We supply steering sets to a large maker of 1/10 scale radio-controlled cars, boats and aircraft, and our price is reopened every year.
We need a standard-size, waterproof digital servo that turns a steering horn to the angle the receiver commands.

1. Volume is 20,000 a year. It is a middle-priced product. Bought parts must be open to re-quoting each year.
2. Stall torque: 15 kg·cm (1.47 N·m) on 4.8 V and 1.57 N·m on 6 V. It must also work at 0.52 N·m for long periods.
3. Speed: 460°/s on 6 V, unloaded.
4. Commanded travel: 180°. Being driven against the ends of its travel at full torque must not damage it.
5. Our horns have the 25-tooth, 5.9 mm spline and an M3 centre screw. A 20 mm horn pulls with 78 N at stall, from any side.
6. It drops into a chassis opening of 41 × 20.5 mm and is held through four 4.4 mm holes on 49 × 10 mm centres. There is 32 mm of room below the mounting face. Overall height is at most 50 mm, output included.
7. Mass is at most 75 g with its lead.
8. The receiver supplies 4.8 to 6 V. Power is at most 18 W, and current at most 3 A, the rating of the usual three-way plug (2.54 mm pitch, 0.64 mm pins; signal, supply, ground). Commands are 1 to 2 ms pulses at 50 Hz, some only 3.3 V high.
9. It runs in mud, grit and spray, and is hosed down afterwards: IP65.
10. Dealers must be able to open it and change gears with ordinary hand tools.
11. The maker has moulding in plastics, rubber and metal powder, die casting, sheet metal work, small turning, milling, gear cutting, hardening, grinding and electronics assembly, with the usual trade suppliers for the rest.

**Design reasoning**

**The ratio window**

A brushed motor of 15.5 × 18 mm fits upright in a 20 mm wide case. It gives 3.05 mN·m/A, has 1.4 Ω and runs free at 18,200 rpm on 6 V. Bridge, shunt and lead add 0.2 Ω, and I allow 80% for the greased gears.

- Torque: on 4.8 V it takes 4.8 / 1.6 = 3.0 A. 1.47 N·m / (3.0 × 0.00305 × 0.8) needs at least 201:1.
- Speed: 460°/s is 76.7 rpm. 18,200 / 76.7 allows at most 237:1.

I take 205:1, as 12:48, 10:50, 12:48 and 16:41 teeth. That gives 1.50 N·m on 4.8 V. On 6 V the controller limits the motor to 3.2 A, for 1.60 N·m.

**Fitting the train into 40 mm**

The first and third gears share a centre axle, and the second stands over the motor. With the output, they span 36.5 mm from tip to tip.

| Choice | Taken | Alternative | Why it loses |
|---|---|---|---|
| Stages | four | three of 5.9:1 | a 59-tooth wheel of module 0.3 is 18.1 mm across; the cover has 16.4 mm between its thick walls |
| Gear axles | two, shared | one per gear, in line | a fourth axle makes 45.2 mm; the opening is 41 |
| Gears | steel | moulded resin | the last mesh bends its teeth at about 370 MPa |
| Compound gears | pinion pressed into wheel | one piece | a 20 mm hob needs about 3.6 mm of run-out; the first pinion stands 2.5 mm above its wheel |
| Lower output bearing | bronze bush | second 6 × 10 × 2.5 ball bearing | 241 N against a static rating of 215 N |
| Case | glass-filled polyamide, 15 g | die-cast aluminium | the same volume weighs 30 g, and the servo 79 g |

The tooth stress is 1.57 N·m / 8.2 mm = 191 N, over 3.2 mm of shared face and module 0.4, times a form factor of about 2.5.

The second wheel's hub is a bell. It covers a tower on the deck that bridges the motor pinion and carries the far axle, so motor and axle share one line.

**One axle size, set by the smallest pinion**

The first pinion has ten teeth and a root of 2.49 mm. A 1.62 mm bore leaves 0.43 mm of wall; a bore for a 2 mm axle would leave about 0.23. So both axles are 1.59 mm.

The centre axle pays for it. The last mesh pushes with 204 N, radial part included: 204 × 5.8 × 4.3 / 10.1 = 504 N·mm on 0.395 mm³, about 1,300 MPa at stall; the third wheel's own mesh adds about a tenth. At 0.52 N·m the sum is about 460. Hardened bearing steel yields near 1,700 MPa, so it takes the stall sum of about 1,400 as a brief overload, not as a duty; 460 is below its fatigue limit of about 700.

**The output shaft**

The horn pulls 6.75 mm above the ball bearing's middle, and the bearings stand 6.95 mm apart.

- Ball bearing, horn and mesh together: 78 × 13.7 / 6.95 + 204 × 1.3 / 6.95 = 192 N.
- Bush, at its worst angle: 78 × 6.75 / 6.95 + 204 × 5.65 / 6.95 = 241 N, or 12 MPa over 8.03 × 2.5 mm; sintered bronze takes about 20 at rest.

A 2 mm pin on the output wheel meets two lugs in the top cover at ±95°, 5° past each commanded end. At 5.9 mm radius, stall gives 266 N, about 94 MPa in the round seats.

The potentiometer sits in line under the output. A sensor on the motor would turn 102 times over the travel and not know its place at switch-on.

**Four ways in for water**

- Seams: a 0.9 mm cord, stretched nearly 3% round its lip, is squeezed by 28% in a 0.64 mm gap. The top cover's long walls are 1.8 mm thick to hold it. They thin to 1 mm beside the output wheel, whose 8.4 mm radius wouldn't pass between thick walls.
- Shaft: a 1 mm O-ring between a 6.006 mm land and a 7.6 mm gland, squeezed by 20%. A 20° cone leads it from the spline onto the land.
- Screws: a small O-ring on each shank.
- Lead: a barbed rubber grommet in a window closed all round.

**Electronics and wires**

The board lies under the motor, whose tabs are soldered into it. The controller runs on 4 V, so its input switches at 0.7 × 4 = 2.8 V and reads 3.3 V pulses. It limits the motor to 3.2 A. A supply limit of 3.0 A, worked out as the motor's current times the bridge's duty, isn't in the model yet. The motor's limit alone lets the supply reach 3.2 A near 5.1 V, and 3.2 A or 19.2 W on 6 V while the motor turns slowly under full load. It cuts back when the winding reaches 130 °C. The three-wire lead and the sensor's three plugged wires have slack loops, and no wire crosses a moving joint.

**Pieces at 20,000 a year**

| Pieces | Material | Process | What it asks of the shape |
|---|---|---|---|
| Top cover, middle case, bottom cover | PA6-GF30 | injection moulding | 0.6° draft; a slide for the lead's window |
| Output gear | stainless steel 420 | metal injection moulding, hardened, two seats ground | spline, teeth and blind socket all draw along the axis |
| Wheels 1 to 3 | 42CrMo4 | turned, hobbed; 2 and 3 hardened, 1 blackened | the second wheel's hub stays below the tooth root |
| Pinions 1 to 3 | 42CrMo4 | turned, hobbed, hardened, ground | teeth run right through the press seat |
| Motor pinion | brass C360 | turned, hobbed | plain disc |
| Axle bushes | brass C360 | turned, knurled | lead-ins |
| Grommet | NBR | rubber moulding | passage formed by a blade |
| Label | PET | die cut | flat |
| Board | FR4 | etched, placed, reflowed | motor tabs pass through |

Motor, potentiometer, bearings, axles, stop pin, O-rings, screws and connectors are bought.

**Building and opening it**

Motor and potentiometer go in from below and are screwed to the deck. The lead is soldered and the sensor plugged in with the board outside the case; then the board goes in and the motor's tabs are soldered. The first gear slides under the tower's roof before the output's bronze bush and the axles go in. The second gear, output gear, third gear, ball bearing and O-ring follow from above, then the covers and four long screws from below.

A dealer undoes the four screws. The output and third gears lift out together, because the ball bearing overhangs the third wheel by 1 mm. The second gear follows. The first comes out only after its axle and the bronze bush are pulled, and a new output gear needs a ball bearing pressed on.

**Check against the brief**

1. Volume: processes chosen for it. Cost: not costed. Re-quoting: to be confirmed for the motor, potentiometer and 1.4 × 32 mm screws, which are less common than the rest.
2. Stall torque: 1.50 and 1.60 N·m calculated, only 2% over, which 6 K of winding heat uses up on 4.8 V. The ratio must rise, to about 230:1 at most for the speed; then to be tested. Sustained 0.52 N·m: driving the load takes 0.52 / (205 × 0.00305 × 0.8) = 1.04 A, which puts 1.04² × 1.4 = 1.5 W into the winding, and holding it about 0.6 W, as friction helps; temperature to be tested.
3. Speed: 18,200 / 205 is 533°/s before friction; about 520 expected, to be tested.
4. Travel: met, 180° commanded and 190° between stops. Stop strength: to be tested, after the rotor's impact, which the 94 MPa leaves out, is worked out and the lugs are enlarged to suit; moist PA6-GF30 breaks at about 110 MPa.
5. Horn: spline and thread met. Pull: 192 N of 215 calculated at the ball bearing; the plastic case round it is to be tested.
6. Fit: met. The body is 40 × 20 mm, 28.4 mm lies below the mounting face, and the height is 45.2 mm. The four 4.4 mm holes are on 49 × 10 mm. The grommet stands 4.6 mm proud, so the servo is tilted in lead first.
7. Mass: met, 64 g.
8. Power: missed; 3.2² × 1.6 = 16.4 W at stall, but 6 × 3.2 = 19.2 W on 6 V while the motor turns slowly under full load. Current: missed; at stall it is 3.0 A on 4.8 V and 2.7 A on 6 V, but elsewhere up to 3.2 A. The controller must get the 3.0 A supply limit, for 18 W. Neither then has any margin, so the draw is to be measured between 4.8 and 6 V, at stall and in slow turning. At 205:1 the limit can't be set much lower, as 1.47 N·m on 4.8 V takes 2.94 A; the higher ratio will give it room. Stall on 6 V keeps its 1.60 N·m, but slow turning under full load will lose up to 6% of the torque. Plug and pulses: met.
9. IP65: to be tested, once the long walls are stiffened.
10. Service: met for the second and third gears. The first gear and the output gear each involve a press fit; to be tested with hand tools, and the spare output gear must come with its bearing fitted. The motor is soldered in.

Weak spots that stay open:

- The long walls yield. Gasket squeeze is estimated at 16% at mid-span, creeping to 12%, under the usual 15%, so they need a stiffer resin, such as one with 50% glass.
- The case screws are only 1.4 mm, and still leave just 0.55 mm of wall between pilot and output wheel. At stall, play and deflection use an estimated 0.27 mm of the 0.28 to 0.33 mm round that wheel. Moulding tolerance can take the rest, so screws and posts must move outward.
- The cover's seal mouth meets the O-ring 0.04 mm under its crest, so the ring must be greased and the mouth opened from 7.9 to 8.1 mm.
- The plastic case sheds little heat, so loads well above 0.52 N·m end in cut-back.
- Most of the steel gears are bright; only grease and seals keep them from rusting. If the IP65 test lets water in, they must be stainless too.
- Free play at the horn is estimated at 1°; the buyer has to be asked whether that will do.

design.py (build123d, millimetres) builds the pieces and their assembly, and ends with product, the parts list, where each made piece names the folder of its shop programs. Its other words: bodies: what moves as one, the first standing still; joins: how the copies of a body hold; joints: a tree, each at 0 in the pose drawn; stops: copies that meet at the end of a range; couples: gears, screws, belts and cables; cables: drawn only; order: each copy with the way it comes from, and how far; show: about six seconds of the product at work; yearly: how many are made in a year; spec: the ratings, loads, sizes and flows of such a product; drives: what moves each axis; tools: tool points with their payload. Part 1 of 2:

FILE: design.py
"""Standard-size waterproof digital servo, 15 kg cm, with steel gears.

x runs across the case, y along it toward the output and the lead, z up from the bottom cover.
"""
from collections import namedtuple
from math import acos, cos, pi, radians, sin, tan

from build123d import *


# Case
WIDTH, LENGTH, HEIGHT, CORNER = 20, 40, 41, 1.2
LOW_SEAM, TOP_SEAM = 4.2, 25.2
DRAFT = 0.6
SKIRT, ROOF, FLOOR, RIB = 1, 1.2, 1.3, 1  # walls
BOTTOM_R, SEAM_R = 0.7, 0.15
SCREW_X, SCREW_Y, SCREW_HOLE = 7.1, 17.1, 1.7
SCREW_D, SCREW_L, SCREW_THREAD_L, SCREW_HEAD_D = 1.4, 32, 8, 3.6  # a thicker screw leaves too thin a wall to the output wheel
PILOT_D, PILOT_TOP, SCREW_SEAT, HEAD_POCKET_D, SCREW_GUIDE_D = 1.2, 34.4, 1.6, 3.8, 1.5
SCREW_RING_BORE, SCREW_RING_CORD = 1.3, 0.6  # seals on the plain shank
SCREW_GLAND_D, SCREW_GLAND_H, SCREW_GLAND_MOUTH = 2.35, 0.9, 2.65
TOP_POST_R, MIDDLE_POST_R, BOTTOM_POST_R, POST_ROOM = 1.7, 1.9, 2.8, 0.28

# Both seams: a lip with four locating collars, and a gasket round it that a rebate squeezes by 28%
LIP_X, LIP_Y, LIP_R, LIP_W, LIP_H, LIP_CHAMFER = 8.52, 18.52, 1, 0.8, 1.1, 0.15
COLLAR_D, COLLAR_H, COLLAR_R = 2.8, 1.6, 0.25
LOW_COLLAR_D = 3.5
COLLAR_SOCKET_CUT = 0.5  # the top cover's sockets for the collars are open inboard, to this far past their centres
GASKET_CORD, GASKET_GAP, SEAM_PLAY = 0.9, 0.64, 0.05
GASKET_MOUTH, GASKET_MOUTH_H, GASKET_MOUTH_ANGLE = 0.94, 0.45, 35  # the rebate's lead-in opens wider than the cord

# Top cover
SHOULDER_END, SHOULDER_PEAK, KNEE_Y, SHOULDER_W = 34.7, 37.6, 10, 1
CROWN_TOP, HUMP_TOP, HUMP_X = 39.2, 38, 6.9
CROWN = [(0, -15.2), (6.3, -15.2), (7.7, 9.8), (5.4, 15.7), (0, 17.3)]  # half of the flat, from the front
CROWN_SLOPES = [36, 45, 45, 45]
EDGE_R = 0.5
BOSS_D, BOSS_R, SHAFT_HOLE = 11.8, 1.1, 6.4
RECESS = [(0, -14), (5.6, -14), (6, 5.3), (0, 2.8)]
RECESS_DEPTH = 0.2
LABEL_W, LABEL_L, LABEL_R, LABEL_T, LABEL_Y = 10.2, 16, 0.5, 0.15, -5.5
TAB_SPAN, TAB_W, TAB_Z, TAB_T, TAB_R = 54.2, 18.4, 28.4, 2.2, 1.6
MOUNT_X, MOUNT_Y, MOUNT_D, MOUNT_SLOT = 10, 49, 4.4, 2.7  # standard-size servo mount: holes on 49 x 10, an opening of 41 x 20.5
BEAD_D, BEAD_H, BEAD_R = 5.7, 0.2, 0.18
GUSSET_W, GUSSET_H, GUSSET_FLAT, GUSSET_R = 1.5, 1.6, 0.9, 0.3
LUG_T, LUG_Z, LUG_X, LUG_SEAT_DEPTH, LUG_SEAT_PLAY = 3, 33.7, 5.2, 0.7, 0.05  # travel stops
BUSH_BOSS_D, BEARING_BOSS_D = 5, 12.4
SIDE_WALL, SIDE_WALL_END = 1.8, 6.5  # as far as the output wheel, the long walls are thicker, to hold the gasket squeezed

# Gear train: 12:48, 10:50, 12:48 and 16:41 give 205:1
Gear = namedtuple("Gear", "module teeth shift bottom top")
MOTOR_PINION = Gear(0.3, 12, 0.4, 25.7, 27.9)
WHEEL_1, PINION_1 = Gear(0.3, 48, -0.4, 26.1, 27.6), Gear(0.3, 10, 0.4, 26.1, 30.1)
WHEEL_2, PINION_2 = Gear(0.3, 50, -0.4, 28.1, 29.7), Gear(0.3, 12, 0.3, 31.1, 35.9)
WHEEL_3, PINION_3 = Gear(0.3, 48, -0.3, 34, 35.9), Gear(0.4, 16, 0.5, 30.2, 36)
OUTPUT_WHEEL = Gear(0.4, 41, -0.5, 29.2, 33.4)
PRESSURE_ANGLE, BACKLASH = 20, 0.015  # backlash comes off each tooth
SPIGOT_1, SPIGOT_2, SPIGOT_3 = 3.3, 3.8, 6.6  # the wheels' bores; the pinions' teeth are turned down to fit
PRESS = {SPIGOT_1: 0.02, SPIGOT_2: 0.02, SPIGOT_3: 0.03}  # interference of each
HUB_D, HUB_TOP, HUB_CHAMFER, HUB_FILLET = 10, 32.9, 0.4, 0.2
BELL_D = 7.4  # the hub is hollow over the tower
LEAD_IN = 0.15

OUTPUT_Y = 10.2
CENTRE_Y = OUTPUT_Y - OUTPUT_WHEEL.module * (OUTPUT_WHEEL.teeth + PINION_3.teeth) / 2
FAR_Y = CENTRE_Y - WHEEL_2.module * (WHEEL_2.teeth + PINION_1.teeth) / 2  # the motor stands right under the far axle

BUSH_D, BUSH_BORE, BUSH_L, BUSH_PRESS, BUSH_LEAD_IN = 3, 1.6, 2, 0.03, 0.2
AXLE_FIT, AXLE_PLAY, AXLE_LEAD_IN = 0.01, 0.03, 0.1  # the axles (1.6 f7) stand snug in the bushes, and the pinions run on them in grease
AXLE_D, CENTRE_AXLE_L, FAR_AXLE_L = BUSH_BORE - AXLE_FIT, 14, 9
AXLE_BORE = round(AXLE_D + AXLE_PLAY, 2)
END_PLAY = 0.1
CENTRE_BUSH_Z = WHEEL_1.bottom - END_PLAY - BUSH_L
FAR_BUSH_Z = PINION_2.bottom - END_PLAY - BUSH_L
TOP_BUSH_Z = PINION_3.top + END_PLAY

# Output shaft
Bearing = namedtuple("Bearing", "bore outside width z")
UPPER_BEARING = Bearing(6, 10, 2.5, 36.2)  # MR106
JOURNAL_PRESS, BEARING_SEAT_PLAY = 0.006, 0.03  # it is pressed on the shaft (m5), and the cover slides over it
OUTPUT_BUSH = Bearing(6, 8, 3, 29)  # takes 240 N at stall, 12 MPa
OUTPUT_BUSH_OVERSIZE = 0.03  # a sintered bush is sold oversize outside (r6), and no housing closes this one
SPIGOT_PRESS, POCKET_PLAY = 0.03, 0.04  # it is pressed lightly on the deck's spigot, and the wheel turns on it
OUTPUT_BUSH_D = OUTPUT_BUSH.outside + OUTPUT_BUSH_OVERSIZE
POCKET_D = round(OUTPUT_BUSH_D + POCKET_PLAY, 2)
POCKET_TOP = OUTPUT_BUSH.z + OUTPUT_BUSH.width
SHAFT_SHOULDER_D, SHAFT_FILLET = 6.6, 0.3
SHAFT_END_PLAY = 0.2  # keeps the case screws from loading the bearings
SPLINE_TEETH, SPLINE_D, SPLINE_ROOT_D, SPLINE_LAND = 25, 5.9, 5.2, 0.12  # 25T servo horn spline
SPLINE_TOP, SPLINE_CHAMFER = 45.2, 0.3
HORN_THREAD, HORN_PITCH, HORN_THREAD_L, HORN_DRILL_L, HORN_SINK_D = 3, 0.5, 5.5, 7, 3.5  # M3 horn screw
SOCKET_D, SOCKET_FLATS, SOCKET_TOP = 3.1, 1.96, 35.5  # the potentiometer's slit shaft springs in without play
SEAL_CORD, GLAND_D, GLAND_H = 1, 7.6, 1.05
SEAL_LAND_TOP, SEAL_RAMP_L = 39.75, 0.75  # the spline's flutes run out on a cone that leads the O-ring onto its land
SEAL_RAMP_ANGLE, SEAL_RAMP_R = 20, 0.5  # the cone's slope and its rounded edge follow ISO 3601-2
JOURNAL_D = UPPER_BEARING.bore + JOURNAL_PRESS
SPLINE_BOTTOM = SEAL_LAND_TOP + (JOURNAL_D - SPLINE_D) / 2 / tan(radians(SEAL_RAMP_ANGLE))
STOP_D, STOP_L, STOP_R, STOP_H, STOP_HOLE = 2, 6, 5.9, 2.2, 1.98
TRAVEL, STOP_ANGLE = 180, 95  # the stops lie 5 degrees past each end of the commanded travel

# Gear deck
DECK_TOP, DECK_UNDER = 25.8, 24.2
DECK_BOSS_D, SPIGOT_TOP = 7.2, POCKET_TOP - 0.2
MOTOR_PAD_D, MOTOR_PAD_H, SPOT_FACE_D, SPOT_FACE_DEPTH = 10.4, 0.1, 3.9, 0.2
WHEEL_SHIFT, SHIFT_ROOM = 0.75, 0.15  # the first wheel comes down this far off its axis, and slides under the tower's roof
TOWER_D, TOWER_BORE, TOWER_ROOF, TOWER_HEAD_D, WHEEL_ROOM = 6.6, 5, 28.2, 4.6, 0.3
CRADLE_Z, CRADLE_PLAY = 14, 0.1
WELL_PLAY = 0.2  # a well round the potentiometer stiffens the deck under the output's boss

# Motor
MOTOR_D, MOTOR_L, MOTOR_CAP, MOTOR_FACE = 15.5, 18, 2, 23.2
MOTOR_BOSS_D, MOTOR_BOSS_H, MOTOR_SHAFT_D, MOTOR_KNURL_D = 4.9, 1.2, 2, 2.04
MOTOR_SCREW_X, MOTOR_SCREW_D, MOTOR_SCREW_L, MOTOR_SCREW_HOLE, MOTOR_THREAD_L = 5.1, 1.6, 5, 1.8, 3.2
MOTOR_TAB_X, MOTOR_TAB_W, MOTOR_TAB_T, MOTOR_TAB_L, MOTOR_TAB_HOLE = 5.6, 1.2, 0.3, 2.4, 1.5
MOTOR_OHMS = 1.4

# Potentiometer
POT_W, POT_H, POT_BACK, POT_PLATE = 9.5, 4.4, 19.7, 0.6
POT_BUSH_D, POT_BUSH_H, POT_SHAFT_D, POT_FLATS, POT_SHAFT_TOP = 4.5, 1.5, 3, 2, 35.2
POT_SLIT_W, POT_SLIT_L, POT_EAR_X, POT_EAR_D = 0.5, 7, 6.6, 3.2
POT_SCREW_D, POT_SCREW_L, POT_SCREW_HOLE, POT_PILOT_D = 1.7, 5, 1.9, 1.35
POT_LUG_PITCH, POT_LUG_Y, POT_LUG_L = 2.5, 4, 1.4

# Board
BOARD_W, BOARD_L, BOARD_T, BOARD_Z, BOARD_R, BOARD_HOLE = 15, 28.2, 1, 4, 1, 5.4
BOARD_TOP = BOARD_Z + BOARD_T
LEDGE_T, LEDGE_X, REAR_LEDGE_Y, BOARD_PLAY = 1.2, 5.2, 13.2, 0.05  # four ledges above the board, and four rests below it
PEG_X, PEG_Y, PEG_HOLE, PEG_H = 6, 3.2, 1.2, 0.9
LEAD_PADS, LEAD_HOLE = [(x, 5.2) for x in (-4.4, -2.1, 0.2)], 0.9  # signal, supply, ground
SENSOR_X, SENSOR_Y, SENSOR_PITCH = 3.3, 7.2, 1  # the mouth of the sensor's socket, JST SH
SENSOR_SOCKET_W, SENSOR_SOCKET_L, SENSOR_SOCKET_H = 5, 4.25, 2.9
SENSOR_PLUG_W, SENSOR_PLUG_L, SENSOR_PLUG_H, SENSOR_PLUG_IN, SENSOR_PLUG_KEY = 4, 5, 2, 3, 0.5

# Lead
WIRE_D, POT_WIRE_D, LEAD_Z = 1.2, 0.8, 6.85
WINDOW_W, WINDOW_H, WINDOW_R, WINDOW_LEAD_IN = 5.4, 2.3, 0.9, 0.15  # closed all round, above the gasket
GROMMET_W, GROMMET_H, GROMMET_NOSE = 6.6, 2.9, 4.6
GROMMET_SQUEEZE, BARB, BARB_L = 0.15, 0.4, 1.2
WIRE_GRIP_D, WIRE_WEB = 1.1, 0.4  # the grommet seals and holds each wire of the ribbon
LEAD_LOOP_R, SENSOR_LOOP_R = 3.7, 2.6  # slack, so that the board is wired outside the case
PLUG_W, PLUG_L, PLUG_T, PLUG_PITCH = 7.9, 14, 2.7, 2.54  # three-way servo plug for 0.64 square pins
PLUG_X, PLUG_Y, LEAD_TURN_Y, LEAD_TURN_R = -3, 42, 94, 3.8

UP = (Align.CENTER, Align.CENTER, Align.MIN)
DOWN = (Align.CENTER, Align.CENTER, Align.MAX)
SCREWS = [(sx * SCREW_X, sy * SCREW_Y) for sx in (-1, 1) for sy in (-1, 1)]
DRILL_POINT = tan(radians(90 - 118 / 2))


def level(z):
    return Plane.XY.offset(z)


def both_sides(half):
    """The whole outline, from its right half."""
    return half[1:-1] + [(-x, y) for x, y in half[::-1] if x or (x, y) == half[-1]]


def block(width, length, radius, z0, z1, at=(0, 0), draft=DRAFT):
    """A round-cornered block that has its size at z0 and narrows toward z1."""
    with BuildPart(mode=Mode.PRIVATE) as body:
        with BuildSketch(level(z0)):
            with Locations(at):
                RectangleRounded(width, length, radius)
        extrude(amount=z1 - z0, taper=draft)
    return body.part


def peg(d, z0, z1, at=(0, 0), draft=DRAFT):
    """A round boss or core pin that has its diameter at z0 and narrows toward z1."""
    plane = Plane((*at, z0), z_dir=(0, 0, 1 if z1 > z0 else -1), x_dir=(1, 0, 0))
    if not draft:
        return Solid.make_cylinder(d / 2, abs(z1 - z0), plane)
    return Solid.make_cone(d / 2, d / 2 - abs(z1 - z0) * tan(radians(draft)), abs(z1 - z0), plane)


def rim_block(grow, z0, z1, draft=0):
    """A block with the outline of the lip, grown on all sides."""
    return block(2 * (LIP_X + grow), 2 * (LIP_Y + grow), LIP_R + grow, z0, z1, draft=draft)


def corner_posts(radius, z0, z1):
    """Four posts that fill the corners round the case screws, and widen from z0 on."""
    side = 4 * radius
    return [block(side, side, radius, z0, z1, (x + radius * x / abs(x), y + radius * y / abs(y)), -DRAFT) for x, y in SCREWS]


def lip(seam, collar_d):
    """The lip and collars that stand on a seam."""
    with BuildPart(mode=Mode.PRIVATE) as rim:
        add(rim_block(0, seam, seam + LIP_H))
        add(rim_block(-LIP_W, seam, seam + LIP_H), mode=Mode.SUBTRACT)
        chamfer(rim.edges().group_by(Axis.Z)[-1], LIP_CHAMFER)
        add([rounded(peg(collar_d, seam, seam + COLLAR_H, at, 0), COLLAR_R) for at in SCREWS])
        add(rim_block(0, seam, seam + COLLAR_H), mode=Mode.INTERSECT)
    return rim.part


def rebate(seam):
    """Room for the lip and the gasket in the piece above a seam."""
    return [rim_block(GASKET_GAP, seam, seam + LIP_H + SEAM_PLAY), rim_block(GASKET_MOUTH, seam, seam + GASKET_MOUTH_H, GASKET_MOUTH_ANGLE)]


def board_ribs(z0, z1):
    """Two ribs on the side walls and two on the rear posts, which widen from the board's face at z0."""
    across, along = WIDTH / 2 - LEDGE_X, SCREW_Y - REAR_LEDGE_Y - RIB
    return [block(w, length, 0.3, z0, z1, (side * x, y), -DRAFT) for side in (-1, 1)
            for w, length, x, y in ((across, LEDGE_T, LEDGE_X + across / 2, PEG_Y), (LEDGE_T, along, PEG_X, REAR_LEDGE_Y + along / 2))]


def rounded(solid, radius):
    """With its top edge rounded."""
    return solid.fillet(radius, solid.edges().sort_by(Axis.Z)[-1:])


def turned(profile):
    """A solid of revolution about z, from (radius, z) corners."""
    with BuildPart(mode=Mode.PRIVATE) as body:
        with BuildSketch(Plane.XZ):
            Polygon(*profile, align=None)
        revolve(axis=Axis.Z)
    return body.part


# ---------------------------------------------------------------- Case

def gable(drop):
    """All that lies above the top cover's shoulder, lowered by drop."""
    with BuildPart(mode=Mode.PRIVATE) as sky:
        with BuildSketch(Plane.YZ):
            Polygon((-LENGTH / 2, SHOULDER_END - drop), (KNEE_Y, SHOULDER_PEAK - drop), (LENGTH / 2, SHOULDER_END - drop),
                    (LENGTH / 2, HEIGHT), (-LENGTH / 2, HEIGHT), align=None)
        extrude(amount=WIDTH, both=True)
    return sky.part


def facets(a, b, z, slope, inset):
    """The planes that fall away from the edge a-b at height z, on the right and on the left."""
    out = Vector(b[1] - a[1], a[0] - b[0]).normalized() * sin(radians(slope))
    planes = [Plane((side * a[0], a[1], z), z_dir=(side * out.X, out.Y, cos(radians(slope)))) for side in ((1, -1) if abs(out.X) > 0 else (1,))]
    return [plane.offset(-inset) for plane in planes]


def crown_and_hump(inset, blended=False):
    """The faceted crown and the lower hump behind the boss, set in by a wall; blended, they have their full size and edges of that radius."""
    x, y = WIDTH / 2 - SHOULDER_W, LENGTH / 2 - SHOULDER_W
    slopes = [facets(a, b, CROWN_TOP, slope, inset) for a, b, slope in zip(CROWN, CROWN[1:], CROWN_SLOPES)]
    cheeks = facets((x, KNEE_Y), (HUMP_X, y), HUMP_TOP, 52, inset)
    bodies = []
    for top, planes in ((CROWN_TOP, sum(slopes, [])), (HUMP_TOP, slopes[0] + slopes[1] + cheeks)):
        with BuildPart(mode=Mode.PRIVATE) as body:
            with BuildSketch(level(SHOULDER_END - 3)):
                Rectangle(2 * (x - inset), 2 * (y - inset))
            extrude(amount=top - inset - SHOULDER_END + 3, taper=DRAFT)
            for plane in planes:
                split(bisect_by=plane, keep=Keep.BOTTOM)
            if blended:
                offset(amount=inset, kind=Kind.ARC)
        bodies.append(body.part)
    return bodies


def mounting_tabs():
    top, foot = TAB_Z + TAB_T, TAB_SPAN / 2 - 0.7
    with BuildPart(mode=Mode.PRIVATE) as beads:
        with BuildSketch(level(top)):
            with GridLocations(MOUNT_X, MOUNT_Y, 2, 2):
                Circle(BEAD_D / 2)
            Rectangle(TAB_W, TAB_SPAN - 0.7, mode=Mode.INTERSECT)
        extrude(amount=BEAD_H)
        fillet(beads.edges().group_by(Axis.Z)[-1], BEAD_R)
    with BuildPart(mode=Mode.PRIVATE) as gussets:
        with BuildSketch(Plane.YZ):
            knee = LENGTH / 2 + GUSSET_FLAT
            Polygon((-foot, TAB_Z), (foot, TAB_Z), (foot, top), (knee, top + GUSSET_H), (-knee, top + GUSSET_H), (-foot, top), align=None)
        extrude(amount=GUSSET_W / 2, both=True)
        fillet([edge for edge in gussets.edges() if edge.center().Z > top and abs(edge.center().X) > GUSSET_W / 4], GUSSET_R)
    with BuildPart(mode=Mode.PRIVATE) as tabs:
        add(block(TAB_W, TAB_SPAN, TAB_R, TAB_Z, top, draft=1))
        fillet(tabs.edges().group_by(Axis.Z)[-1], 0.25)
        add([beads.part, gussets.part])
        with BuildSketch(level(TAB_Z)):
            with GridLocations(MOUNT_X, MOUNT_Y, 2, 2):
                Circle(MOUNT_D / 2)
            with GridLocations(MOUNT_X, TAB_SPAN, 2, 2):
                Rectangle(MOUNT_SLOT, TAB_SPAN - MOUNT_Y)
        extrude(amount=TAB_T + BEAD_H, mode=Mode.SUBTRACT)
    return tabs.part


def stop_lugs():
    """Two lugs, each with a round seat that takes the stop pin across its width."""
    seat_r, angle = STOP_D / 2 + LUG_SEAT_PLAY, radians(STOP_ANGLE) - LUG_SEAT_PLAY / STOP_R
    x, y = STOP_R * sin(angle), OUTPUT_Y + STOP_R * cos(angle)
    with BuildPart(mode=Mode.PRIVATE) as lugs:
        with BuildSketch(level(LUG_Z)):
            with Locations([(side * (LUG_X + WIDTH / 4), y - seat_r - LUG_T) for side in (-1, 1)]):
                Rectangle(WIDTH / 2, LUG_T + LUG_SEAT_DEPTH, align=(Align.CENTER, Align.MIN))
        extrude(amount=HEIGHT - LUG_Z, taper=-DRAFT)
        add([peg(2 * seat_r, LUG_Z, UPPER_BEARING.z - WHEEL_ROOM, (side * x, y), 0) for side in (-1, 1)], mode=Mode.SUBTRACT)
    return lugs.part


def collar_sockets(top):
    """Room under the posts, with a socket that fits each collar and takes the gears' side thrust."""
    with BuildPart(mode=Mode.PRIVATE) as sockets:
        add(block(2 * (SCREW_X + COLLAR_SOCKET_CUT), 2 * (SCREW_Y + COLLAR_SOCKET_CUT), CORNER, TOP_SEAM, top, draft=0))
        add([rounded(peg(COLLAR_D + SEAM_PLAY, TOP_SEAM, top, at, 0), COLLAR_R) for at in SCREWS])
        add(rim_block(SEAM_PLAY / 2, TOP_SEAM, top), mode=Mode.INTERSECT)
    return sockets.part


def top_cover_room():
    """The inside of the top cover."""
    posts_z, seat = TOP_SEAM + COLLAR_H + SEAM_PLAY, UPPER_BEARING.z + UPPER_BEARING.width + SHAFT_END_PLAY
    output, bosses_z = (0, OUTPUT_Y), TOP_BUSH_Z + END_PLAY
    with BuildPart(mode=Mode.PRIVATE) as room:
        add(block(WIDTH - 2 * SKIRT, LENGTH - 2 * SKIRT, CORNER, TOP_SEAM, SHOULDER_PEAK))
        add(gable(SKIRT), mode=Mode.SUBTRACT)
        add(crown_and_hump(ROOF))
        add(corner_posts(TOP_POST_R, TOP_SEAM, HEIGHT), mode=Mode.SUBTRACT)
        add([block(2 * SIDE_WALL, LENGTH, 0.3, TOP_SEAM, HEIGHT, (side * WIDTH / 2, SIDE_WALL_END - LENGTH / 2), -DRAFT) for side in (-1, 1)], mode=Mode.SUBTRACT)
        add(peg(tip_d(OUTPUT_WHEEL) + 2 * POST_ROOM, LUG_Z, TOP_SEAM, output, -DRAFT))  # the posts are relieved for the output wheel
        add(peg(BEARING_BOSS_D, bosses_z, HEIGHT, output, -DRAFT), mode=Mode.SUBTRACT)
        add([peg(BUSH_BOSS_D, bosses_z, HEIGHT, (0, y), -DRAFT) for y in (CENTRE_Y, FAR_Y)], mode=Mode.SUBTRACT)
        add(stop_lugs(), mode=Mode.SUBTRACT)
        add(collar_sockets(posts_z))
        add(rebate(TOP_SEAM))
        add([peg(PILOT_D, posts_z, PILOT_TOP, at, 0) for at in SCREWS])
        add([peg(SCREW_HOLE, posts_z, posts_z + 0.6, at, 30) for at in SCREWS])
        for y in (CENTRE_Y, FAR_Y):
            add(peg(BUSH_D, bosses_z, TOP_BUSH_Z + BUSH_L, (0, y), 0))
            add(peg(BUSH_D + 2 * LEAD_IN, bosses_z, bosses_z + LEAD_IN, (0, y), 45))
        add(peg(UPPER_BEARING.outside + BEARING_SEAT_PLAY, bosses_z, seat, output, 0))
        add(peg(UPPER_BEARING.outside + 0.6, bosses_z, bosses_z + 0.3, output, 45))
        add(peg(GLAND_D, seat, seat + GLAND_H, output, 0))
        add(peg(GLAND_D + 0.3, seat, seat + 0.3, output, 30))
        add(peg(SHAFT_HOLE, seat, HEIGHT, output, 0))
    return room.part


def make_top_cover():
    with BuildPart() as cover:
        add(block(WIDTH, LENGTH, CORNER, TAB_Z, SHOULDER_PEAK + 1))
        add(gable(0), mode=Mode.SUBTRACT)
        fillet([edge for edge in cover.edges() if edge.bounding_box().min.Z > TAB_Z + 1], EDGE_R)
        add(block(WIDTH, LENGTH, CORNER, TAB_Z, TOP_SEAM))
        add(crown_and_hump(EDGE_R, blended=True))
        add(mounting_tabs())
        add(rounded(peg(BOSS_D, CROWN_TOP, HEIGHT, (0, OUTPUT_Y), 3), BOSS_R))
        with BuildSketch(level(CROWN_TOP)) as recess:
            Polygon(*both_sides(RECESS), align=None)
            fillet(recess.vertices(), 1)
        extrude(amount=-RECESS_DEPTH, mode=Mode.SUBTRACT)
        add(top_cover_room(), mode=Mode.SUBTRACT)
    return cover.part


def sensor_well():
    """Four ribs under the deck, round the potentiometer; those along the case run from the front ledges to the rear wall."""
    pitch, rear = POT_W + 2 * WELL_PLAY + RIB, LENGTH / 2
    return [block(w, length, 0.3, POT_BACK, DECK_UNDER, at, -DRAFT) for side in (-1, 1)
            for w, length, at in ((pitch, RIB, (0, OUTPUT_Y + side * pitch / 2)), (RIB, rear - PEG_Y, (side * pitch / 2, (rear + PEG_Y) / 2)))]


def middle_case_room():
    """The inside of the middle case, with the holes that its core makes."""
    posts_z, motor, output = LOW_SEAM + COLLAR_H + SEAM_PLAY, (0, FAR_Y), (0, OUTPUT_Y)
    with BuildPart(mode=Mode.PRIVATE) as cradle:
        add(peg(MOTOR_D + 2 * RIB + 0.4, CRADLE_Z, DECK_UNDER, motor, -DRAFT))
        add(block(WIDTH, 8, 1, CRADLE_Z, DECK_UNDER, (0, FAR_Y + 1), -DRAFT))
        split(bisect_by=Plane((0, FAR_Y, CRADLE_Z), z_dir=(0, 1, tan(radians(DRAFT)))), keep=Keep.TOP)
        add(peg(MOTOR_D + 2 * CRADLE_PLAY, DECK_UNDER, CRADLE_Z, motor, -DRAFT), mode=Mode.SUBTRACT)
    # The board lies under four ledges, whose feet stand inside the bottom cover's lip, and two pegs locate it.
    with BuildPart(mode=Mode.PRIVATE) as ledges:
        add(board_ribs(BOARD_TOP, DECK_UNDER))
        add(block(BOARD_W, BOARD_L + 1, BOARD_R, BOARD_TOP, posts_z, draft=-DRAFT) + rim_block(GASKET_GAP, posts_z, DECK_UNDER), mode=Mode.INTERSECT)
        for side in (-1, 1):
            pin = peg(PEG_HOLE - BOARD_PLAY, BOARD_TOP, BOARD_TOP - PEG_H, (side * PEG_X, PEG_Y), 0)
            add(pin.chamfer(0.2, None, pin.edges().sort_by(Axis.Z)[:1]))
    with BuildPart(mode=Mode.PRIVATE) as room:
        add(rim_block(SEAM_PLAY, posts_z, DECK_UNDER, DRAFT))
        add(corner_posts(MIDDLE_POST_R, posts_z, DECK_UNDER), mode=Mode.SUBTRACT)
        add(cradle.part, mode=Mode.SUBTRACT)
        add(sensor_well(), mode=Mode.SUBTRACT)
        # The motor seats on a T-shaped pad, whose end closes the centre bush's pocket.
        with BuildSketch(level(MOTOR_FACE)):
            with Locations(motor):
                Rectangle(WIDTH, TOWER_D + 0.4)
            with Locations((0, (FAR_Y + CENTRE_Y) / 2)):
                SlotCenterToCenter(CENTRE_Y - FAR_Y, BUSH_BOSS_D, rotation=90)
        extrude(amount=DECK_UNDER - MOTOR_FACE, mode=Mode.SUBTRACT)
        for side in (-1, 1):
            add(block(2 * POT_EAR_D, POT_EAR_D + 0.2, POT_EAR_D / 2, POT_BACK, DECK_UNDER, (side * (POT_EAR_X + POT_EAR_D / 2 - 0.05), OUTPUT_Y), -DRAFT), mode=Mode.SUBTRACT)
            add(peg(POT_PILOT_D, POT_BACK, POT_BACK + POT_SCREW_L, (side * POT_EAR_X, OUTPUT_Y), 0))
            add(peg(MOTOR_SCREW_HOLE, MOTOR_FACE, DECK_TOP - SPOT_FACE_DEPTH, (side * MOTOR_SCREW_X, FAR_Y), 0))
        add(peg(TOWER_BORE, MOTOR_FACE, TOWER_ROOF, motor))
        add(peg(TOWER_BORE + 0.6, MOTOR_FACE, MOTOR_FACE + 0.4, motor, 45))
        add(peg(POT_BUSH_D + 0.1, DECK_UNDER, DECK_TOP, output))
        add(peg(POT_BUSH_D + 0.7, DECK_UNDER, DECK_UNDER + 0.4, output, 45))
        add(peg(POT_SHAFT_D + 0.3, SPIGOT_TOP, DECK_TOP, output, -DRAFT))
        add([peg(SCREW_HOLE, TOP_SEAM + COLLAR_H, posts_z, at, -DRAFT) for at in SCREWS])
        add(rebate(LOW_SEAM))
        add(rim_block(SEAM_PLAY, LOW_SEAM - RIB, posts_z))
        add(ledges.part, mode=Mode.SUBTRACT)
    return room.part


def window_plug(grow, y0, y1, taper=0):
    """A bar with the outline of the lead's window, grown on all sides, that narrows from y0 toward y1."""
    with BuildPart(mode=Mode.PRIVATE) as bar:
        with BuildSketch(Plane((0, y0, LEAD_Z), x_dir=(1, 0, 0), z_dir=(0, y1 - y0, 0))):
            RectangleRounded(WINDOW_W + 2 * grow, WINDOW_H + 2 * grow, WINDOW_R + grow)
        extrude(amount=abs(y1 - y0), taper=taper)
    return bar.part


def window():
    """The grommet's window in the end wall, with its lead-in."""
    return window_plug(0, LENGTH / 2, LIP_Y - 0.2, DRAFT) + window_plug(WINDOW_LEAD_IN, LENGTH / 2, LENGTH / 2 - 0.3, 35)


def make_middle_case():
    far, centre, output = (0, FAR_Y), (0, CENTRE_Y), (0, OUTPUT_Y)
    tower_top, spot_z = FAR_BUSH_Z + BUSH_L - END_PLAY, DECK_TOP - SPOT_FACE_DEPTH
    # The tower bridges the motor pinion and is open toward the first wheel.
    with BuildPart(mode=Mode.PRIVATE) as tower:
        add(peg(TOWER_D, spot_z, tower_top, far))
        add(peg(tip_d(WHEEL_1) + 2 * WHEEL_ROOM, spot_z, tower_top, centre, -DRAFT), mode=Mode.SUBTRACT)
        add(peg(TOWER_HEAD_D, TOWER_ROOF, tower_top, far))
    # The output's boss is relieved for the first wheel's way in.
    with BuildPart(mode=Mode.PRIVATE) as boss:
        add(peg(DECK_BOSS_D, DECK_TOP, OUTPUT_BUSH.z, output))
        add(peg(tip_d(WHEEL_1) + SHIFT_ROOM, DECK_TOP, OUTPUT_BUSH.z, (0, CENTRE_Y + WHEEL_SHIFT), -DRAFT), mode=Mode.SUBTRACT)
        add(peg(OUTPUT_BUSH.bore + SPIGOT_PRESS, OUTPUT_BUSH.z, SPIGOT_TOP, output, 0))
        chamfer(boss.edges().group_by(Axis.Z)[-1], 0.3)
    with BuildPart() as case:
        add(block(WIDTH, LENGTH, CORNER, LOW_SEAM, TOP_SEAM))
        fillet(case.edges().group_by(Axis.Z)[-1], SEAM_R)
        add(rim_block(0, TOP_SEAM, DECK_TOP))
        add(lip(TOP_SEAM, COLLAR_D))
        add(peg(MOTOR_PAD_D, DECK_TOP, DECK_TOP + MOTOR_PAD_H, far, 0))
        add([peg(SPOT_FACE_D, spot_z, DECK_TOP + MOTOR_PAD_H, (side * MOTOR_SCREW_X, FAR_Y), 0) for side in (-1, 1)], mode=Mode.SUBTRACT)
        add([tower.part, boss.part])
        for at, floor, mouth in ((centre, CENTRE_BUSH_Z, DECK_TOP), (far, FAR_BUSH_Z, tower_top)):
            add(peg(BUSH_D, floor, mouth, at, 0), mode=Mode.SUBTRACT)
            add(peg(BUSH_D + 2 * LEAD_IN, mouth, mouth - LEAD_IN, at, 45), mode=Mode.SUBTRACT)
        add(middle_case_room(), mode=Mode.SUBTRACT)
        add(window(), mode=Mode.SUBTRACT)
    return case.part


def make_bottom_cover():
    with BuildPart(mode=Mode.PRIVATE) as room:
        add(rim_block(-LIP_W, LOW_SEAM, FLOOR, DRAFT))
        add(corner_posts(BOTTOM_POST_R, LOW_SEAM, FLOOR), mode=Mode.SUBTRACT)
        add(board_ribs(BOARD_Z - BOARD_PLAY, FLOOR), mode=Mode.SUBTRACT)
    with BuildPart() as cover:
        add(block(WIDTH, LENGTH, CORNER, LOW_SEAM - SEAM_R, 0))
        fillet(cover.edges().group_by(Axis.Z)[0], BOTTOM_R)
        add(block(WIDTH, LENGTH, CORNER, LOW_SEAM - SEAM_R, LOW_SEAM, draft=45))
        add(lip(LOW_SEAM, LOW_COLLAR_D))
        add(room.part, mode=Mode.SUBTRACT)
        with Locations(Plane.XY.rotated((180, 0, 0))):
            with Locations(SCREWS):
                CounterBoreHole(SCREW_GUIDE_D / 2, HEAD_POCKET_D / 2, SCREW_SEAT)
                Hole(SCREW_GLAND_D / 2, SCREW_SEAT + SCREW_GLAND_H)
        add([peg(SCREW_GLAND_MOUTH, SCREW_SEAT, SCREW_SEAT + 0.3, at, 35) for at in SCREWS], mode=Mode.SUBTRACT)
    return cover.part


def make_gasket():
    with BuildPart() as gasket:
        with BuildSketch(mode=Mode.PRIVATE) as path:
            RectangleRounded(2 * LIP_X + GASKET_GAP, 2 * LIP_Y + GASKET_GAP, LIP_R + GASKET_GAP / 2)
        ring = path.wires()[0]
        with BuildSketch(Plane(ring @ 0, z_dir=ring % 0)):
            Circle(GASKET_CORD / 2)
        sweep(path=ring)
    return gasket.part


def lead_passage():
    """The lobed hole for the ribbon, as a bar along y."""
    with BuildPart(mode=Mode.PRIVATE) as bar:
        with BuildSketch(Plane.XZ):
            with Locations((0, LEAD_Z)):
                Rectangle(2 * WIRE_D, WIRE_WEB)
                with GridLocations(WIRE_D, 0, 3, 1):
                    Circle(WIRE_GRIP_D / 2)
        extrude(amount=-LENGTH)
    return bar.part


def make_grommet():
    """Built in the window, and larger than it by its squeeze. The nose is flush with the window's top, to pass the chassis opening."""
    outside, inside = LENGTH / 2, LIP_Y
    with BuildPart() as grommet:
        with BuildSketch(Plane.XZ.offset(-outside)):
            with Locations((0, LEAD_Z + (WINDOW_H - GROMMET_H) / 2)):
                RectangleRounded(GROMMET_W, GROMMET_H, 0.6)
        extrude(amount=-GROMMET_NOSE)
        fillet(grommet.edges().group_by(Axis.Y)[-1], 0.3)
        add(window_plug(GROMMET_SQUEEZE, outside, inside))
        add(window_plug(BARB, inside, inside - BARB_L / 2))
        add(window_plug(BARB, inside - BARB_L / 2, inside - BARB_L, 35))
        add(lead_passage(), mode=Mode.SUBTRACT)
    return grommet.part


def make_label():
    with BuildPart() as label:
        with BuildSketch():
            RectangleRounded(LABEL_W, LABEL_L, LABEL_R)
        extrude(amount=LABEL_T)
    return label.part


# ---------------------------------------------------------------- Gears
# Each is built about z at its own height in the case, with a tooth on +x.

def tip_d(gear):
    return round(gear.module * (gear.teeth + 2 + 2 * gear.shift), 2)


def tooth_gaps(gear):
    """What the hob takes away: the involute gaps between a gear's teeth."""
    pitch_r, angle = gear.module * gear.teeth / 2, radians(PRESSURE_ANGLE)
    base_r, root_r = pitch_r * cos(angle), pitch_r + gear.module * (gear.shift - 1.25)
    thickness = gear.module * (pi / 2 + 2 * gear.shift * tan(angle)) - BACKLASH

    def flank_point(r, side):
        pressure = acos(min(base_r / r, 1))
        half_gap = pi / gear.teeth - thickness / (2 * pitch_r) - tan(angle) + angle + tan(pressure) - pressure
        return r * cos(half_gap), side * r * sin(half_gap)

    start_r, end_r = max(base_r, root_r), tip_d(gear) / 2 + 0.02
    radii = [start_r + (end_r - start_r) * (k / 4) ** 1.5 for k in range(5)]
    with BuildSketch(mode=Mode.PRIVATE) as gap:
        with BuildLine():
            for side in (-1, 1):
                Spline([flank_point(r, side) for r in radii])
                if root_r < base_r:
                    Line(flank_point(root_r, side), flank_point(base_r, side))
            ThreePointArc(flank_point(root_r, -1), (root_r, 0), flank_point(root_r, 1))
            Polyline(flank_point(end_r, -1), (end_r + 0.1, 0), flank_point(end_r, 1))
        make_face()
    with BuildPart(mode=Mode.PRIVATE) as gaps:
        with BuildSketch(level(gear.bottom)):
            with PolarLocations(0, gear.teeth, start_angle=180 / gear.teeth):
                add(gap.sketch)
        extrude(amount=gear.top - gear.bottom)
    return gaps.part


def circle_at(shape, r, z):
    return [edge for edge in shape.edges().filter_by(GeomType.CIRCLE) if abs(edge.radius - r) + abs(edge.arc_center.Z - z) < 1e-6]


def toothed(profile, gear, hub=None):
    with BuildPart() as part:
        add(turned(profile))
        if hub:
            fillet(circle_at(part, hub, gear.top), HUB_FILLET)
        add(tooth_gaps(gear), mode=Mode.SUBTRACT)
    return part.part


def disc_profile(gear, bore):
    r, tip, c = bore / 2, tip_d(gear) / 2, LEAD_IN
    return [(r + c, gear.bottom), (tip, gear.bottom), (tip, gear.top), (r + c, gear.top), (r, gear.top - c), (r, gear.bottom + c)]


def pinion_profile(gear, spigot, shoulder, end):
    """A pinion whose teeth are turned down between shoulder and end."""
    r, tip, seat = AXLE_BORE / 2, tip_d(gear) / 2, (spigot + PRESS[spigot]) / 2
    other, c = gear.bottom + gear.top - end, LEAD_IN if end < shoulder else -LEAD_IN
    mouth, m = r + AXLE_LEAD_IN, AXLE_LEAD_IN * c / LEAD_IN
    return [(r, end + m), (mouth, end), (seat - LEAD_IN, end), (seat, end + c), (seat, shoulder), (tip, shoulder),
            (tip, other - c), (tip - LEAD_IN, other), (mouth, other), (r, other - m)]


def make_motor_pinion():
    return toothed(disc_profile(MOTOR_PINION, MOTOR_SHAFT_D), MOTOR_PINION)


def make_first_wheel():
    return toothed(disc_profile(WHEEL_1, SPIGOT_1), WHEEL_1)


def make_first_pinion():
    return toothed(pinion_profile(PINION_1, SPIGOT_1, WHEEL_1.top, PINION_1.bottom), PINION_1)


def make_second_wheel():
    bell, hub, bore, tip, c = BELL_D / 2, HUB_D / 2, SPIGOT_2 / 2, tip_d(WHEEL_2) / 2, LEAD_IN
    return toothed([(bell, WHEEL_2.bottom), (tip, WHEEL_2.bottom), (tip, WHEEL_2.top), (hub, WHEEL_2.top), (hub, HUB_TOP - HUB_CHAMFER),
                    (hub - HUB_CHAMFER, HUB_TOP), (bore + c, HUB_TOP), (bore, HUB_TOP - c), (bore, PINION_2.bottom), (bell, PINION_2.bottom)], WHEEL_2, hub)


def make_second_pinion():
    return toothed(pinion_profile(PINION_2, SPIGOT_2, HUB_TOP, PINION_2.bottom), PINION_2)


def make_third_wheel():
    return toothed(disc_profile(WHEEL_3, SPIGOT_3), WHEEL_3)


def make_third_pinion():
    return toothed(pinion_profile(PINION_3, SPIGOT_3, WHEEL_3.bottom, PINION_3.top), PINION_3)


def spline_outline():
    """The corners of the V-shaped serration."""
    pitch, land = 2 * pi / SPLINE_TEETH, SPLINE_LAND / SPLINE_D
    tooth = [(SPLINE_D, -land), (SPLINE_D, land), (SPLINE_ROOT_D, (pitch - land) / 2), (SPLINE_ROOT_D, (pitch + land) / 2)]
    return [(d / 2 * cos(k * pitch + turn), d / 2 * sin(k * pitch + turn)) for k in range(SPLINE_TEETH) for d, turn in tooth]


def spline_flutes():
    """The room between the spline's teeth, down to the O-ring's lead-in cone."""
    with BuildPart(mode=Mode.PRIVATE) as flutes:
        with BuildSketch(level(SPLINE_BOTTOM)):
            Circle(SHAFT_SHOULDER_D / 2)
            Polygon(*spline_outline(), align=None, mode=Mode.SUBTRACT)
        extrude(amount=SPLINE_TOP - SPLINE_BOTTOM)
        add(peg(JOURNAL_D, SEAL_LAND_TOP, SEAL_LAND_TOP + SEAL_RAMP_L, draft=SEAL_RAMP_ANGLE), mode=Mode.SUBTRACT)
    return flutes.part


def make_output_gear():
    wheel, top, tip, spline = OUTPUT_WHEEL, SPLINE_TOP, tip_d(OUTPUT_WHEEL) / 2, SPLINE_D / 2
    shoulder, seat, pocket = SHAFT_SHOULDER_D / 2, JOURNAL_D / 2, POCKET_D / 2
    core = (HORN_THREAD - HORN_PITCH) / 2
    with BuildPart() as gear:
        add(turned([
            (pocket + LEAD_IN, wheel.bottom), (tip, wheel.bottom), (tip, wheel.top), (shoulder, wheel.top), (shoulder, UPPER_BEARING.z),
            (seat, UPPER_BEARING.z), (seat, SEAL_LAND_TOP), (spline, SPLINE_BOTTOM), (spline, top - SPLINE_CHAMFER), (spline - SPLINE_CHAMFER, top),
            (HORN_SINK_D / 2, top), (HORN_THREAD / 2, top - (HORN_SINK_D - HORN_THREAD) / 2), (HORN_THREAD / 2, top - HORN_THREAD_L),
            (core, top - HORN_THREAD_L), (core, top - HORN_DRILL_L), (0, top - HORN_DRILL_L - core * DRILL_POINT),
            (0, POCKET_TOP), (pocket, POCKET_TOP), (pocket, wheel.bottom + LEAD_IN)]))
        fillet(circle_at(gear, shoulder, wheel.top), SHAFT_FILLET)
        fillet(circle_at(gear, seat, SEAL_LAND_TOP), SEAL_RAMP_R)
        add(tooth_gaps(wheel), mode=Mode.SUBTRACT)
        add(spline_flutes(), mode=Mode.SUBTRACT)
        with BuildSketch(level(POCKET_TOP)):
            Circle(SOCKET_D / 2)
            Rectangle(SOCKET_D + 1, SOCKET_FLATS, mode=Mode.INTERSECT)
        extrude(amount=SOCKET_TOP - POCKET_TOP, mode=Mode.SUBTRACT)
        with Locations((STOP_R, 0, wheel.top)):
            Hole(STOP_HOLE / 2)
    return gear.part


def make_bush():
    # Its outside has a straight knurl, and is drawn plain at the mean diameter
    with BuildPart() as bush:
        Cylinder((BUSH_D + BUSH_PRESS) / 2, BUSH_L, align=UP)
        chamfer(bush.edges().filter_by(GeomType.CIRCLE), LEAD_IN)
        Hole(BUSH_BORE / 2)
        chamfer(bush.edges().filter_by(GeomType.CIRCLE).group_by(SortBy.RADIUS)[0], BUSH_LEAD_IN)
    return bush.part


# ---------------------------------------------------------------- Board

def make_board():
    with BuildPart() as board:
        with BuildSketch():
            RectangleRounded(BOARD_W, BOARD_L, BOARD_R)
            with Locations((0, FAR_Y)):
                Circle(BOARD_HOLE / 2, mode=Mode.SUBTRACT)
                with GridLocations(2 * MOTOR_TAB_X, 0, 2, 1):
                    Circle(MOTOR_TAB_HOLE / 2, mode=Mode.SUBTRACT)
            with Locations(LEAD_PADS):
                Circle(LEAD_HOLE / 2, mode=Mode.SUBTRACT)
            with Locations((-PEG_X, PEG_Y), (PEG_X, PEG_Y)):
                Circle(PEG_HOLE / 2, mode=Mode.SUBTRACT)
        extrude(amount=BOARD_T)
    return board.part

# ---------------------------------------------------------------- Bought parts

def make_motor():
    """Its front face lies on z = 0."""
    with BuildPart() as motor:
        Cylinder(MOTOR_D / 2, MOTOR_L - MOTOR_CAP, align=DOWN)
        fillet(motor.edges().group_by(Axis.Z)[-1], 0.7)
        Cylinder(MOTOR_D / 2 - 0.4, MOTOR_L, align=DOWN)
        Cylinder(MOTOR_BOSS_D / 2, MOTOR_BOSS_H, align=UP)
        with Locations((0, 0, -MOTOR_L)):
            Cylinder(MOTOR_BOSS_D / 2, MOTOR_BOSS_H, align=DOWN)
            with GridLocations(2 * MOTOR_TAB_X, 0, 2, 1):
                Box(MOTOR_TAB_T, MOTOR_TAB_W, MOTOR_TAB_L, align=DOWN)
        with GridLocations(2 * MOTOR_SCREW_X, 0, 2, 1):
            Cylinder(MOTOR_SCREW_D / 2, MOTOR_THREAD_L, align=DOWN, mode=Mode.SUBTRACT)
        add(peg(MOTOR_SHAFT_D + 0.04, MOTOR_BOSS_H, -MOTOR_L, draft=0), mode=Mode.SUBTRACT)
    return motor.part


def make_motor_shaft():
    with BuildPart() as shaft:
        add(peg(MOTOR_SHAFT_D, 0.05 - MOTOR_L, MOTOR_PINION.top - MOTOR_FACE, draft=0))
        add(peg(MOTOR_KNURL_D, MOTOR_PINION.bottom - MOTOR_FACE, MOTOR_PINION.top - MOTOR_FACE, draft=0))  # a knurl for the pinion, drawn plain
        chamfer(shaft.edges().group_by(Axis.Z)[-1], LEAD_IN)
    return shaft.part


def make_potentiometer():
    """The top of its mounting plate lies on z = 0."""
    with BuildPart() as pot:
        with BuildSketch():
            RectangleRounded(POT_W, POT_W, 0.8)
        extrude(amount=POT_H)
        Cylinder(POT_BUSH_D / 2, POT_H + POT_BUSH_H, align=UP)
        with BuildSketch():
            RectangleRounded(POT_W, POT_W, 0.8)
            SlotCenterToCenter(2 * POT_EAR_X, POT_EAR_D)
            with GridLocations(2 * POT_EAR_X, 0, 2, 1):
                Circle(POT_SCREW_HOLE / 2, mode=Mode.SUBTRACT)
        extrude(amount=-POT_PLATE)
        with Locations((0, POT_LUG_Y, 0)):
            with GridLocations(POT_LUG_PITCH, 0, 3, 1):
                Box(1, 0.3, POT_LUG_L, align=DOWN)
        add(peg(POT_SHAFT_D + 0.04, 1, POT_H + POT_BUSH_H, draft=0), mode=Mode.SUBTRACT)
    return pot.part


def make_potentiometer_shaft():
    top, flats_z = POT_SHAFT_TOP - POT_BACK, SPIGOT_TOP - POT_BACK
    with BuildPart() as shaft:
        add(peg(POT_SHAFT_D, 1.05, top, draft=0))
        with Locations((0, 0, flats_z)):
            with GridLocations(0, POT_FLATS + 1, 1, 2):
                Box(POT_SHAFT_D, 1, top, align=UP, mode=Mode.SUBTRACT)
        chamfer(shaft.edges().group_by(Axis.Z)[-1], 0.3)
        with Locations((0, 0, top)):
            Box(POT_SHAFT_D + 1, POT_SLIT_W, POT_SLIT_L, align=DOWN, mode=Mode.SUBTRACT)
    return shaft.part


def make_inner_ring(bearing):
    with BuildPart() as ring:
        Cylinder(bearing.bore / 2 + (bearing.outside - bearing.bore) / 8, bearing.width, align=UP)
        Hole(bearing.bore / 2)
        chamfer(ring.edges().filter_by(GeomType.CIRCLE).group_by(SortBy.RADIUS)[0], 0.1)
    return ring.part


def make_outer_ring(bearing):
    """With the cage and the balls of an open bearing."""
    section, middle = (bearing.outside - bearing.bore) / 2, (bearing.outside + bearing.bore) / 4
    with BuildPart() as ring:
        Cylinder(bearing.outside / 2, bearing.width, align=UP)
        chamfer(ring.edges().filter_by(GeomType.CIRCLE), LEAD_IN)
        Hole(middle + section / 4)
        with Locations((0, 0, bearing.width / 2)):
            Cylinder(middle + section / 3, section / 5)
            with PolarLocations(middle + 0.04, 12):
                Sphere(section / 4, rotation=(0, 0, 180))
        Hole(middle - section / 4 + 0.02)
    return ring.part


def make_output_bush():
    with BuildPart() as bush:
        Cylinder(OUTPUT_BUSH_D / 2, OUTPUT_BUSH.width, align=UP)
        Hole(OUTPUT_BUSH.bore / 2)
        chamfer(bush.edges().filter_by(GeomType.CIRCLE), LEAD_IN)
    return bush.part


def make_dowel(d, length, end_r):
    with BuildPart() as pin:
        Cylinder(d / 2, length, align=UP)
        fillet(pin.edges().filter_by(GeomType.CIRCLE), end_r)
    return pin.part


def make_o_ring(bore, cord):
    with BuildPart() as ring:
        Torus((bore + cord) / 2, cord / 2)
    return ring.part


def make_screw(d, length, head_d, head_h, point):
    """Pan head with a cross recess."""
    with BuildPart() as screw:
        add(turned([(0, -length), (0.1 * d if point > d / 2 else d / 2 - point, -length), (d / 2, point - length), (d / 2, 0), (head_d / 2, 0), (head_d / 2, head_h), (0, head_h)]))
        fillet(screw.edges().filter_by(GeomType.CIRCLE).sort_by(Axis.Z)[-1], 0.6)
        with BuildSketch(level(head_h)):
            Rectangle(1.7, 0.4)
            Rectangle(0.4, 1.7)
        extrude(amount=-0.8, mode=Mode.SUBTRACT)
    return screw.part


def make_plug():
    """The wires enter at y = 0; two bevels key it."""
    with BuildPart() as plug:
        Box(PLUG_W, PLUG_L, PLUG_T, align=(Align.CENTER, Align.MIN, Align.MIN))
        chamfer(plug.edges().filter_by(Axis.Y).group_by(Axis.Z)[-1], 0.7)
        for y, size in ((0, 1.6), (PLUG_L, 0.9)):
            with Locations((0, y, PLUG_T / 2)):
                with GridLocations(PLUG_PITCH, 0, 3, 1):
                    Box(size, 2 if y == 0 else 12, size, mode=Mode.SUBTRACT)
    return plug.part


def sensor_plug_body(grow=0):
    """Two bevels key it. The socket's mouth lies at y = 0, and the board at z = 0."""
    with BuildPart(mode=Mode.PRIVATE) as body:
        with Locations((0, SENSOR_PLUG_IN, SENSOR_SOCKET_H / 2)):
            Box(SENSOR_PLUG_W + 2 * grow, SENSOR_PLUG_L, SENSOR_PLUG_H + 2 * grow, align=(Align.CENTER, Align.MAX, Align.CENTER))
        chamfer(body.edges().filter_by(Axis.Y).group_by(Axis.Z)[0], SENSOR_PLUG_KEY)
    return body.part


def make_sensor_socket():
    with BuildPart() as socket:
        Box(SENSOR_SOCKET_W, SENSOR_SOCKET_L, SENSOR_SOCKET_H, align=(Align.CENTER, Align.MIN, Align.MIN))
        add(sensor_plug_body(0.02), mode=Mode.SUBTRACT)
    return socket.part


def make_sensor_plug():
    with BuildPart() as plug:
        add(sensor_plug_body())
        with Locations((0, SENSOR_PLUG_IN - SENSOR_PLUG_L, SENSOR_SOCKET_H / 2)):
            with GridLocations(SENSOR_PITCH, 0, 3, 1):
                Box(POT_WIRE_D, 1, POT_WIRE_D, mode=Mode.SUBTRACT)
    return plug.part


def meshed(y, gear, toward, gap=False):
    """A gear's place on its axis, with a tooth, or a gap, toward +y (1) or -y (-1)."""
    return Location((0, y, 0), (0, 0, 90 * toward + gap * 180 / gear.teeth))


def flipped(x, y, z):
    return Location((x, y, z), (180, 0, 0))


if __name__ == "__main__":
    gasket, bush = make_gasket(), make_bush()
    case_screw, pot_screw = make_screw(SCREW_D, SCREW_L, SCREW_HEAD_D, 1.3, 1.1), make_screw(POT_SCREW_D, POT_SCREW_L, 3.2, 1.4, 1.36)
    motor_screw, screw_ring = make_screw(MOTOR_SCREW_D, MOTOR_SCREW_L, 3.2, 1.3, 0.2), make_o_ring(SCREW_RING_BORE, SCREW_RING_CORD)
    seal_z = UPPER_BEARING.z + UPPER_BEARING.width + (SHAFT_END_PLAY + GLAND_H) / 2
    assembly = Compound(children=[
        Location() * make_middle_case(),  # Middle case-1
        Location() * make_top_cover(),  # Top cover-1
        Location() * make_bottom_cover(),  # Bottom cover-1
        *[Location((0, 0, seam + LIP_H / 2)) * gasket for seam in (TOP_SEAM, LOW_SEAM)],  # Gasket
        Location() * make_grommet(),  # Grommet-1
        Location((0, LABEL_Y, CROWN_TOP - RECESS_DEPTH)) * make_label(),  # Label-1
        *[Location((0, y, z)) * bush for y, z in ((CENTRE_Y, CENTRE_BUSH_Z), (FAR_Y, FAR_BUSH_Z), (CENTRE_Y, TOP_BUSH_Z), (FAR_Y, TOP_BUSH_Z))],  # Bush
        Location((0, CENTRE_Y, CENTRE_BUSH_Z)) * make_dowel(AXLE_D, CENTRE_AXLE_L, 0.3),  # Centre axle-1
        Location((0, FAR_Y, FAR_BUSH_Z)) * make_dowel(AXLE_D, FAR_AXLE_L, 0.3),  # Far axle-1
        Location((0, FAR_Y, MOTOR_FACE)) * make_motor(),  # Motor-1
        Location((0, FAR_Y, MOTOR_FACE)) * make_motor_shaft(),  # Motor shaft-1
        *[Location((side * MOTOR_SCREW_X, FAR_Y, DECK_TOP - SPOT_FACE_DEPTH)) * motor_screw for side in (-1, 1)],  # Motor screw
        meshed(FAR_Y, MOTOR_PINION, 1, gap=True) * make_motor_pinion(),  # Motor pinion-1
        meshed(CENTRE_Y, WHEEL_1, -1) * make_first_wheel(),  # First wheel-1
        meshed(CENTRE_Y, PINION_1, -1, gap=True) * make_first_pinion(),  # First pinion-1
        meshed(FAR_Y, WHEEL_2, 1) * make_second_wheel(),  # Second wheel-1
        meshed(FAR_Y, PINION_2, 1, gap=True) * make_second_pinion(),  # Second pinion-1
        meshed(CENTRE_Y, WHEEL_3, -1) * make_third_wheel(),  # Third wheel-1
        meshed(CENTRE_Y, PINION_3, 1) * make_third_pinion(),  # Third pinion-1
        meshed(OUTPUT_Y, OUTPUT_WHEEL, 1) * make_output_gear(),  # Output gear-1
        Location((0, OUTPUT_Y + STOP_R, OUTPUT_WHEEL.top + STOP_H - STOP_L)) * make_dowel(STOP_D, STOP_L, 0.2),  # Stop pin-1
        Location((0, OUTPUT_Y, UPPER_BEARING.z)) * make_inner_ring(UPPER_BEARING),  # Upper bearing inner ring-1
        Location((0, OUTPUT_Y, UPPER_BEARING.z)) * make_outer_ring(UPPER_BEARING),  # Upper bearing outer ring-1
        Location((0, OUTPUT_Y, OUTPUT_BUSH.z)) * make_output_bush(),  # Output bush-1
        Location((0, OUTPUT_Y, seal_z)) * make_o_ring(5.8, SEAL_CORD),  # Shaft O-ring-1
        Location((0, OUTPUT_Y, POT_BACK)) * make_potentiometer(),  # Potentiometer-1
        Location((0, OUTPUT_Y, POT_BACK), (0, 0, 90)) * make_potentiometer_shaft(),  # Potentiometer shaft-1
        *[flipped(side * POT_EAR_X, OUTPUT_Y, POT_BACK - POT_PLATE) * pot_screw for side in (-1, 1)],  # Potentiometer screw
        Location((0, 0, BOARD_Z)) * make_board(),  # Board-1
        Location((SENSOR_X, SENSOR_Y, BOARD_TOP)) * make_sensor_socket(),  # Sensor socket-1
        Location((SENSOR_X, SENSOR_Y, BOARD_TOP)) * make_sensor_plug(),  # Sensor plug-1
        *[flipped(x, y, SCREW_SEAT) * case_screw for x, y in SCREWS],  # Case screw
        *[Location((x, y, SCREW_SEAT + SCREW_GLAND_H - SCREW_RING_CORD / 2 - 0.05)) * screw_ring for x, y in SCREWS],  # Screw O-ring
        Location((PLUG_X, PLUG_Y, 0), (0, 0, 180)) * make_plug(),  # Plug-1
    ])


def made(folder, material, finish):
    return {"folder": folder, "material": material, "finish": finish}


def copies(name, count):
    return [f"{name}-{k + 1}" for k in range(count)]


def axis_joint(name, y, **more):
    return {"name": name, "type": "hinge", "on": "case", "moves": name, "at": [0, y, OUTPUT_WHEEL.bottom], "axis": [0, 0, 1], **more}


def stage(follows, drive, pinion, wheel, between):
    return {"follows": follows, "drive": drive, "ratio": -wheel.teeth / pinion.teeth, "between": between}


def lead_wire(k, colour):
    """From its pad, over a slack arch and through the grommet, to its socket in the plug."""
    (pad_x, pad_y), x, r = LEAD_PADS[k], (k - 1) * WIRE_D, LEAD_LOOP_R
    barb_y = LIP_Y - BARB_L
    through = [([pad_x, pad_y, BOARD_TOP], ABOVE),
               ([pad_x, pad_y, LEAD_Z + r], ABOVE),
               ([(pad_x + x) / 2, (pad_y + barb_y - r) / 2, LEAD_Z + 2 * r], [(x - pad_x) / 8, 1, 0]),
               ([x, barb_y - r, LEAD_Z + r], BELOW),
               ([x, barb_y, LEAD_Z], [0, 1, 0]),
               ([x, LENGTH / 2 + GROMMET_NOSE + 0.5, LEAD_Z], [0, 1, 0]),
               ([x, PLUG_Y + 2, LEAD_Z - 2], [0, 1, 0]),
               ([x, 70, LEAD_Z], [0.05, 1, 0.05]),
               ([x - PLUG_X, LEAD_TURN_Y - LEAD_TURN_R, WIRE_D / 2 + 2 * LEAD_TURN_R], [0.1, 1, 0]),
               ([x + 1.5, LEAD_TURN_Y, WIRE_D / 2 + LEAD_TURN_R], [-0.6, 0, -1]),
               ([x - 1.5, LEAD_TURN_Y - LEAD_TURN_R, WIRE_D / 2], [-0.4, -1, 0]),
               ([x + PLUG_X, 80, WIRE_D / 2], [0, -1, 0]),
               ([x + PLUG_X, PLUG_Y + 14, WIRE_D / 2], [0, -1, 0]),
               ([PLUG_X + (k - 1) * PLUG_PITCH, PLUG_Y, PLUG_T / 2], [0, -1, 0])]
    return {"d": WIRE_D, "finish": f"{colour} plastic", "through": [["case", at, way] for at, way in through]}


def sensor_wire(k, colour):
    """From a lug of the potentiometer, round a slack loop, to the sensor's plug."""
    lug_x, lug_y, lug_z, r = (k - 1) * POT_LUG_PITCH, OUTPUT_Y + POT_LUG_Y, POT_BACK - POT_LUG_L, SENSOR_LOOP_R
    x, y, z = SENSOR_X + (k - 1) * SENSOR_PITCH, SENSOR_Y + SENSOR_PLUG_IN - SENSOR_PLUG_L, BOARD_TOP + SENSOR_SOCKET_H / 2
    through = [([lug_x, lug_y, lug_z], BELOW),
               ([lug_x, lug_y - r, lug_z - r], [0, -1, 0]),
               ([x, PEG_Y, lug_z - r], [0, -1, 0]),
               ([x, -0.5, (lug_z - r + z) / 2], BELOW),
               ([x, PEG_Y, z], [0, 1, 0]),
               ([x, y, z], [0, 1, 0])]
    return {"d": POT_WIRE_D, "finish": f"{colour} plastic", "through": [["case", at, way] for at, way in through]}
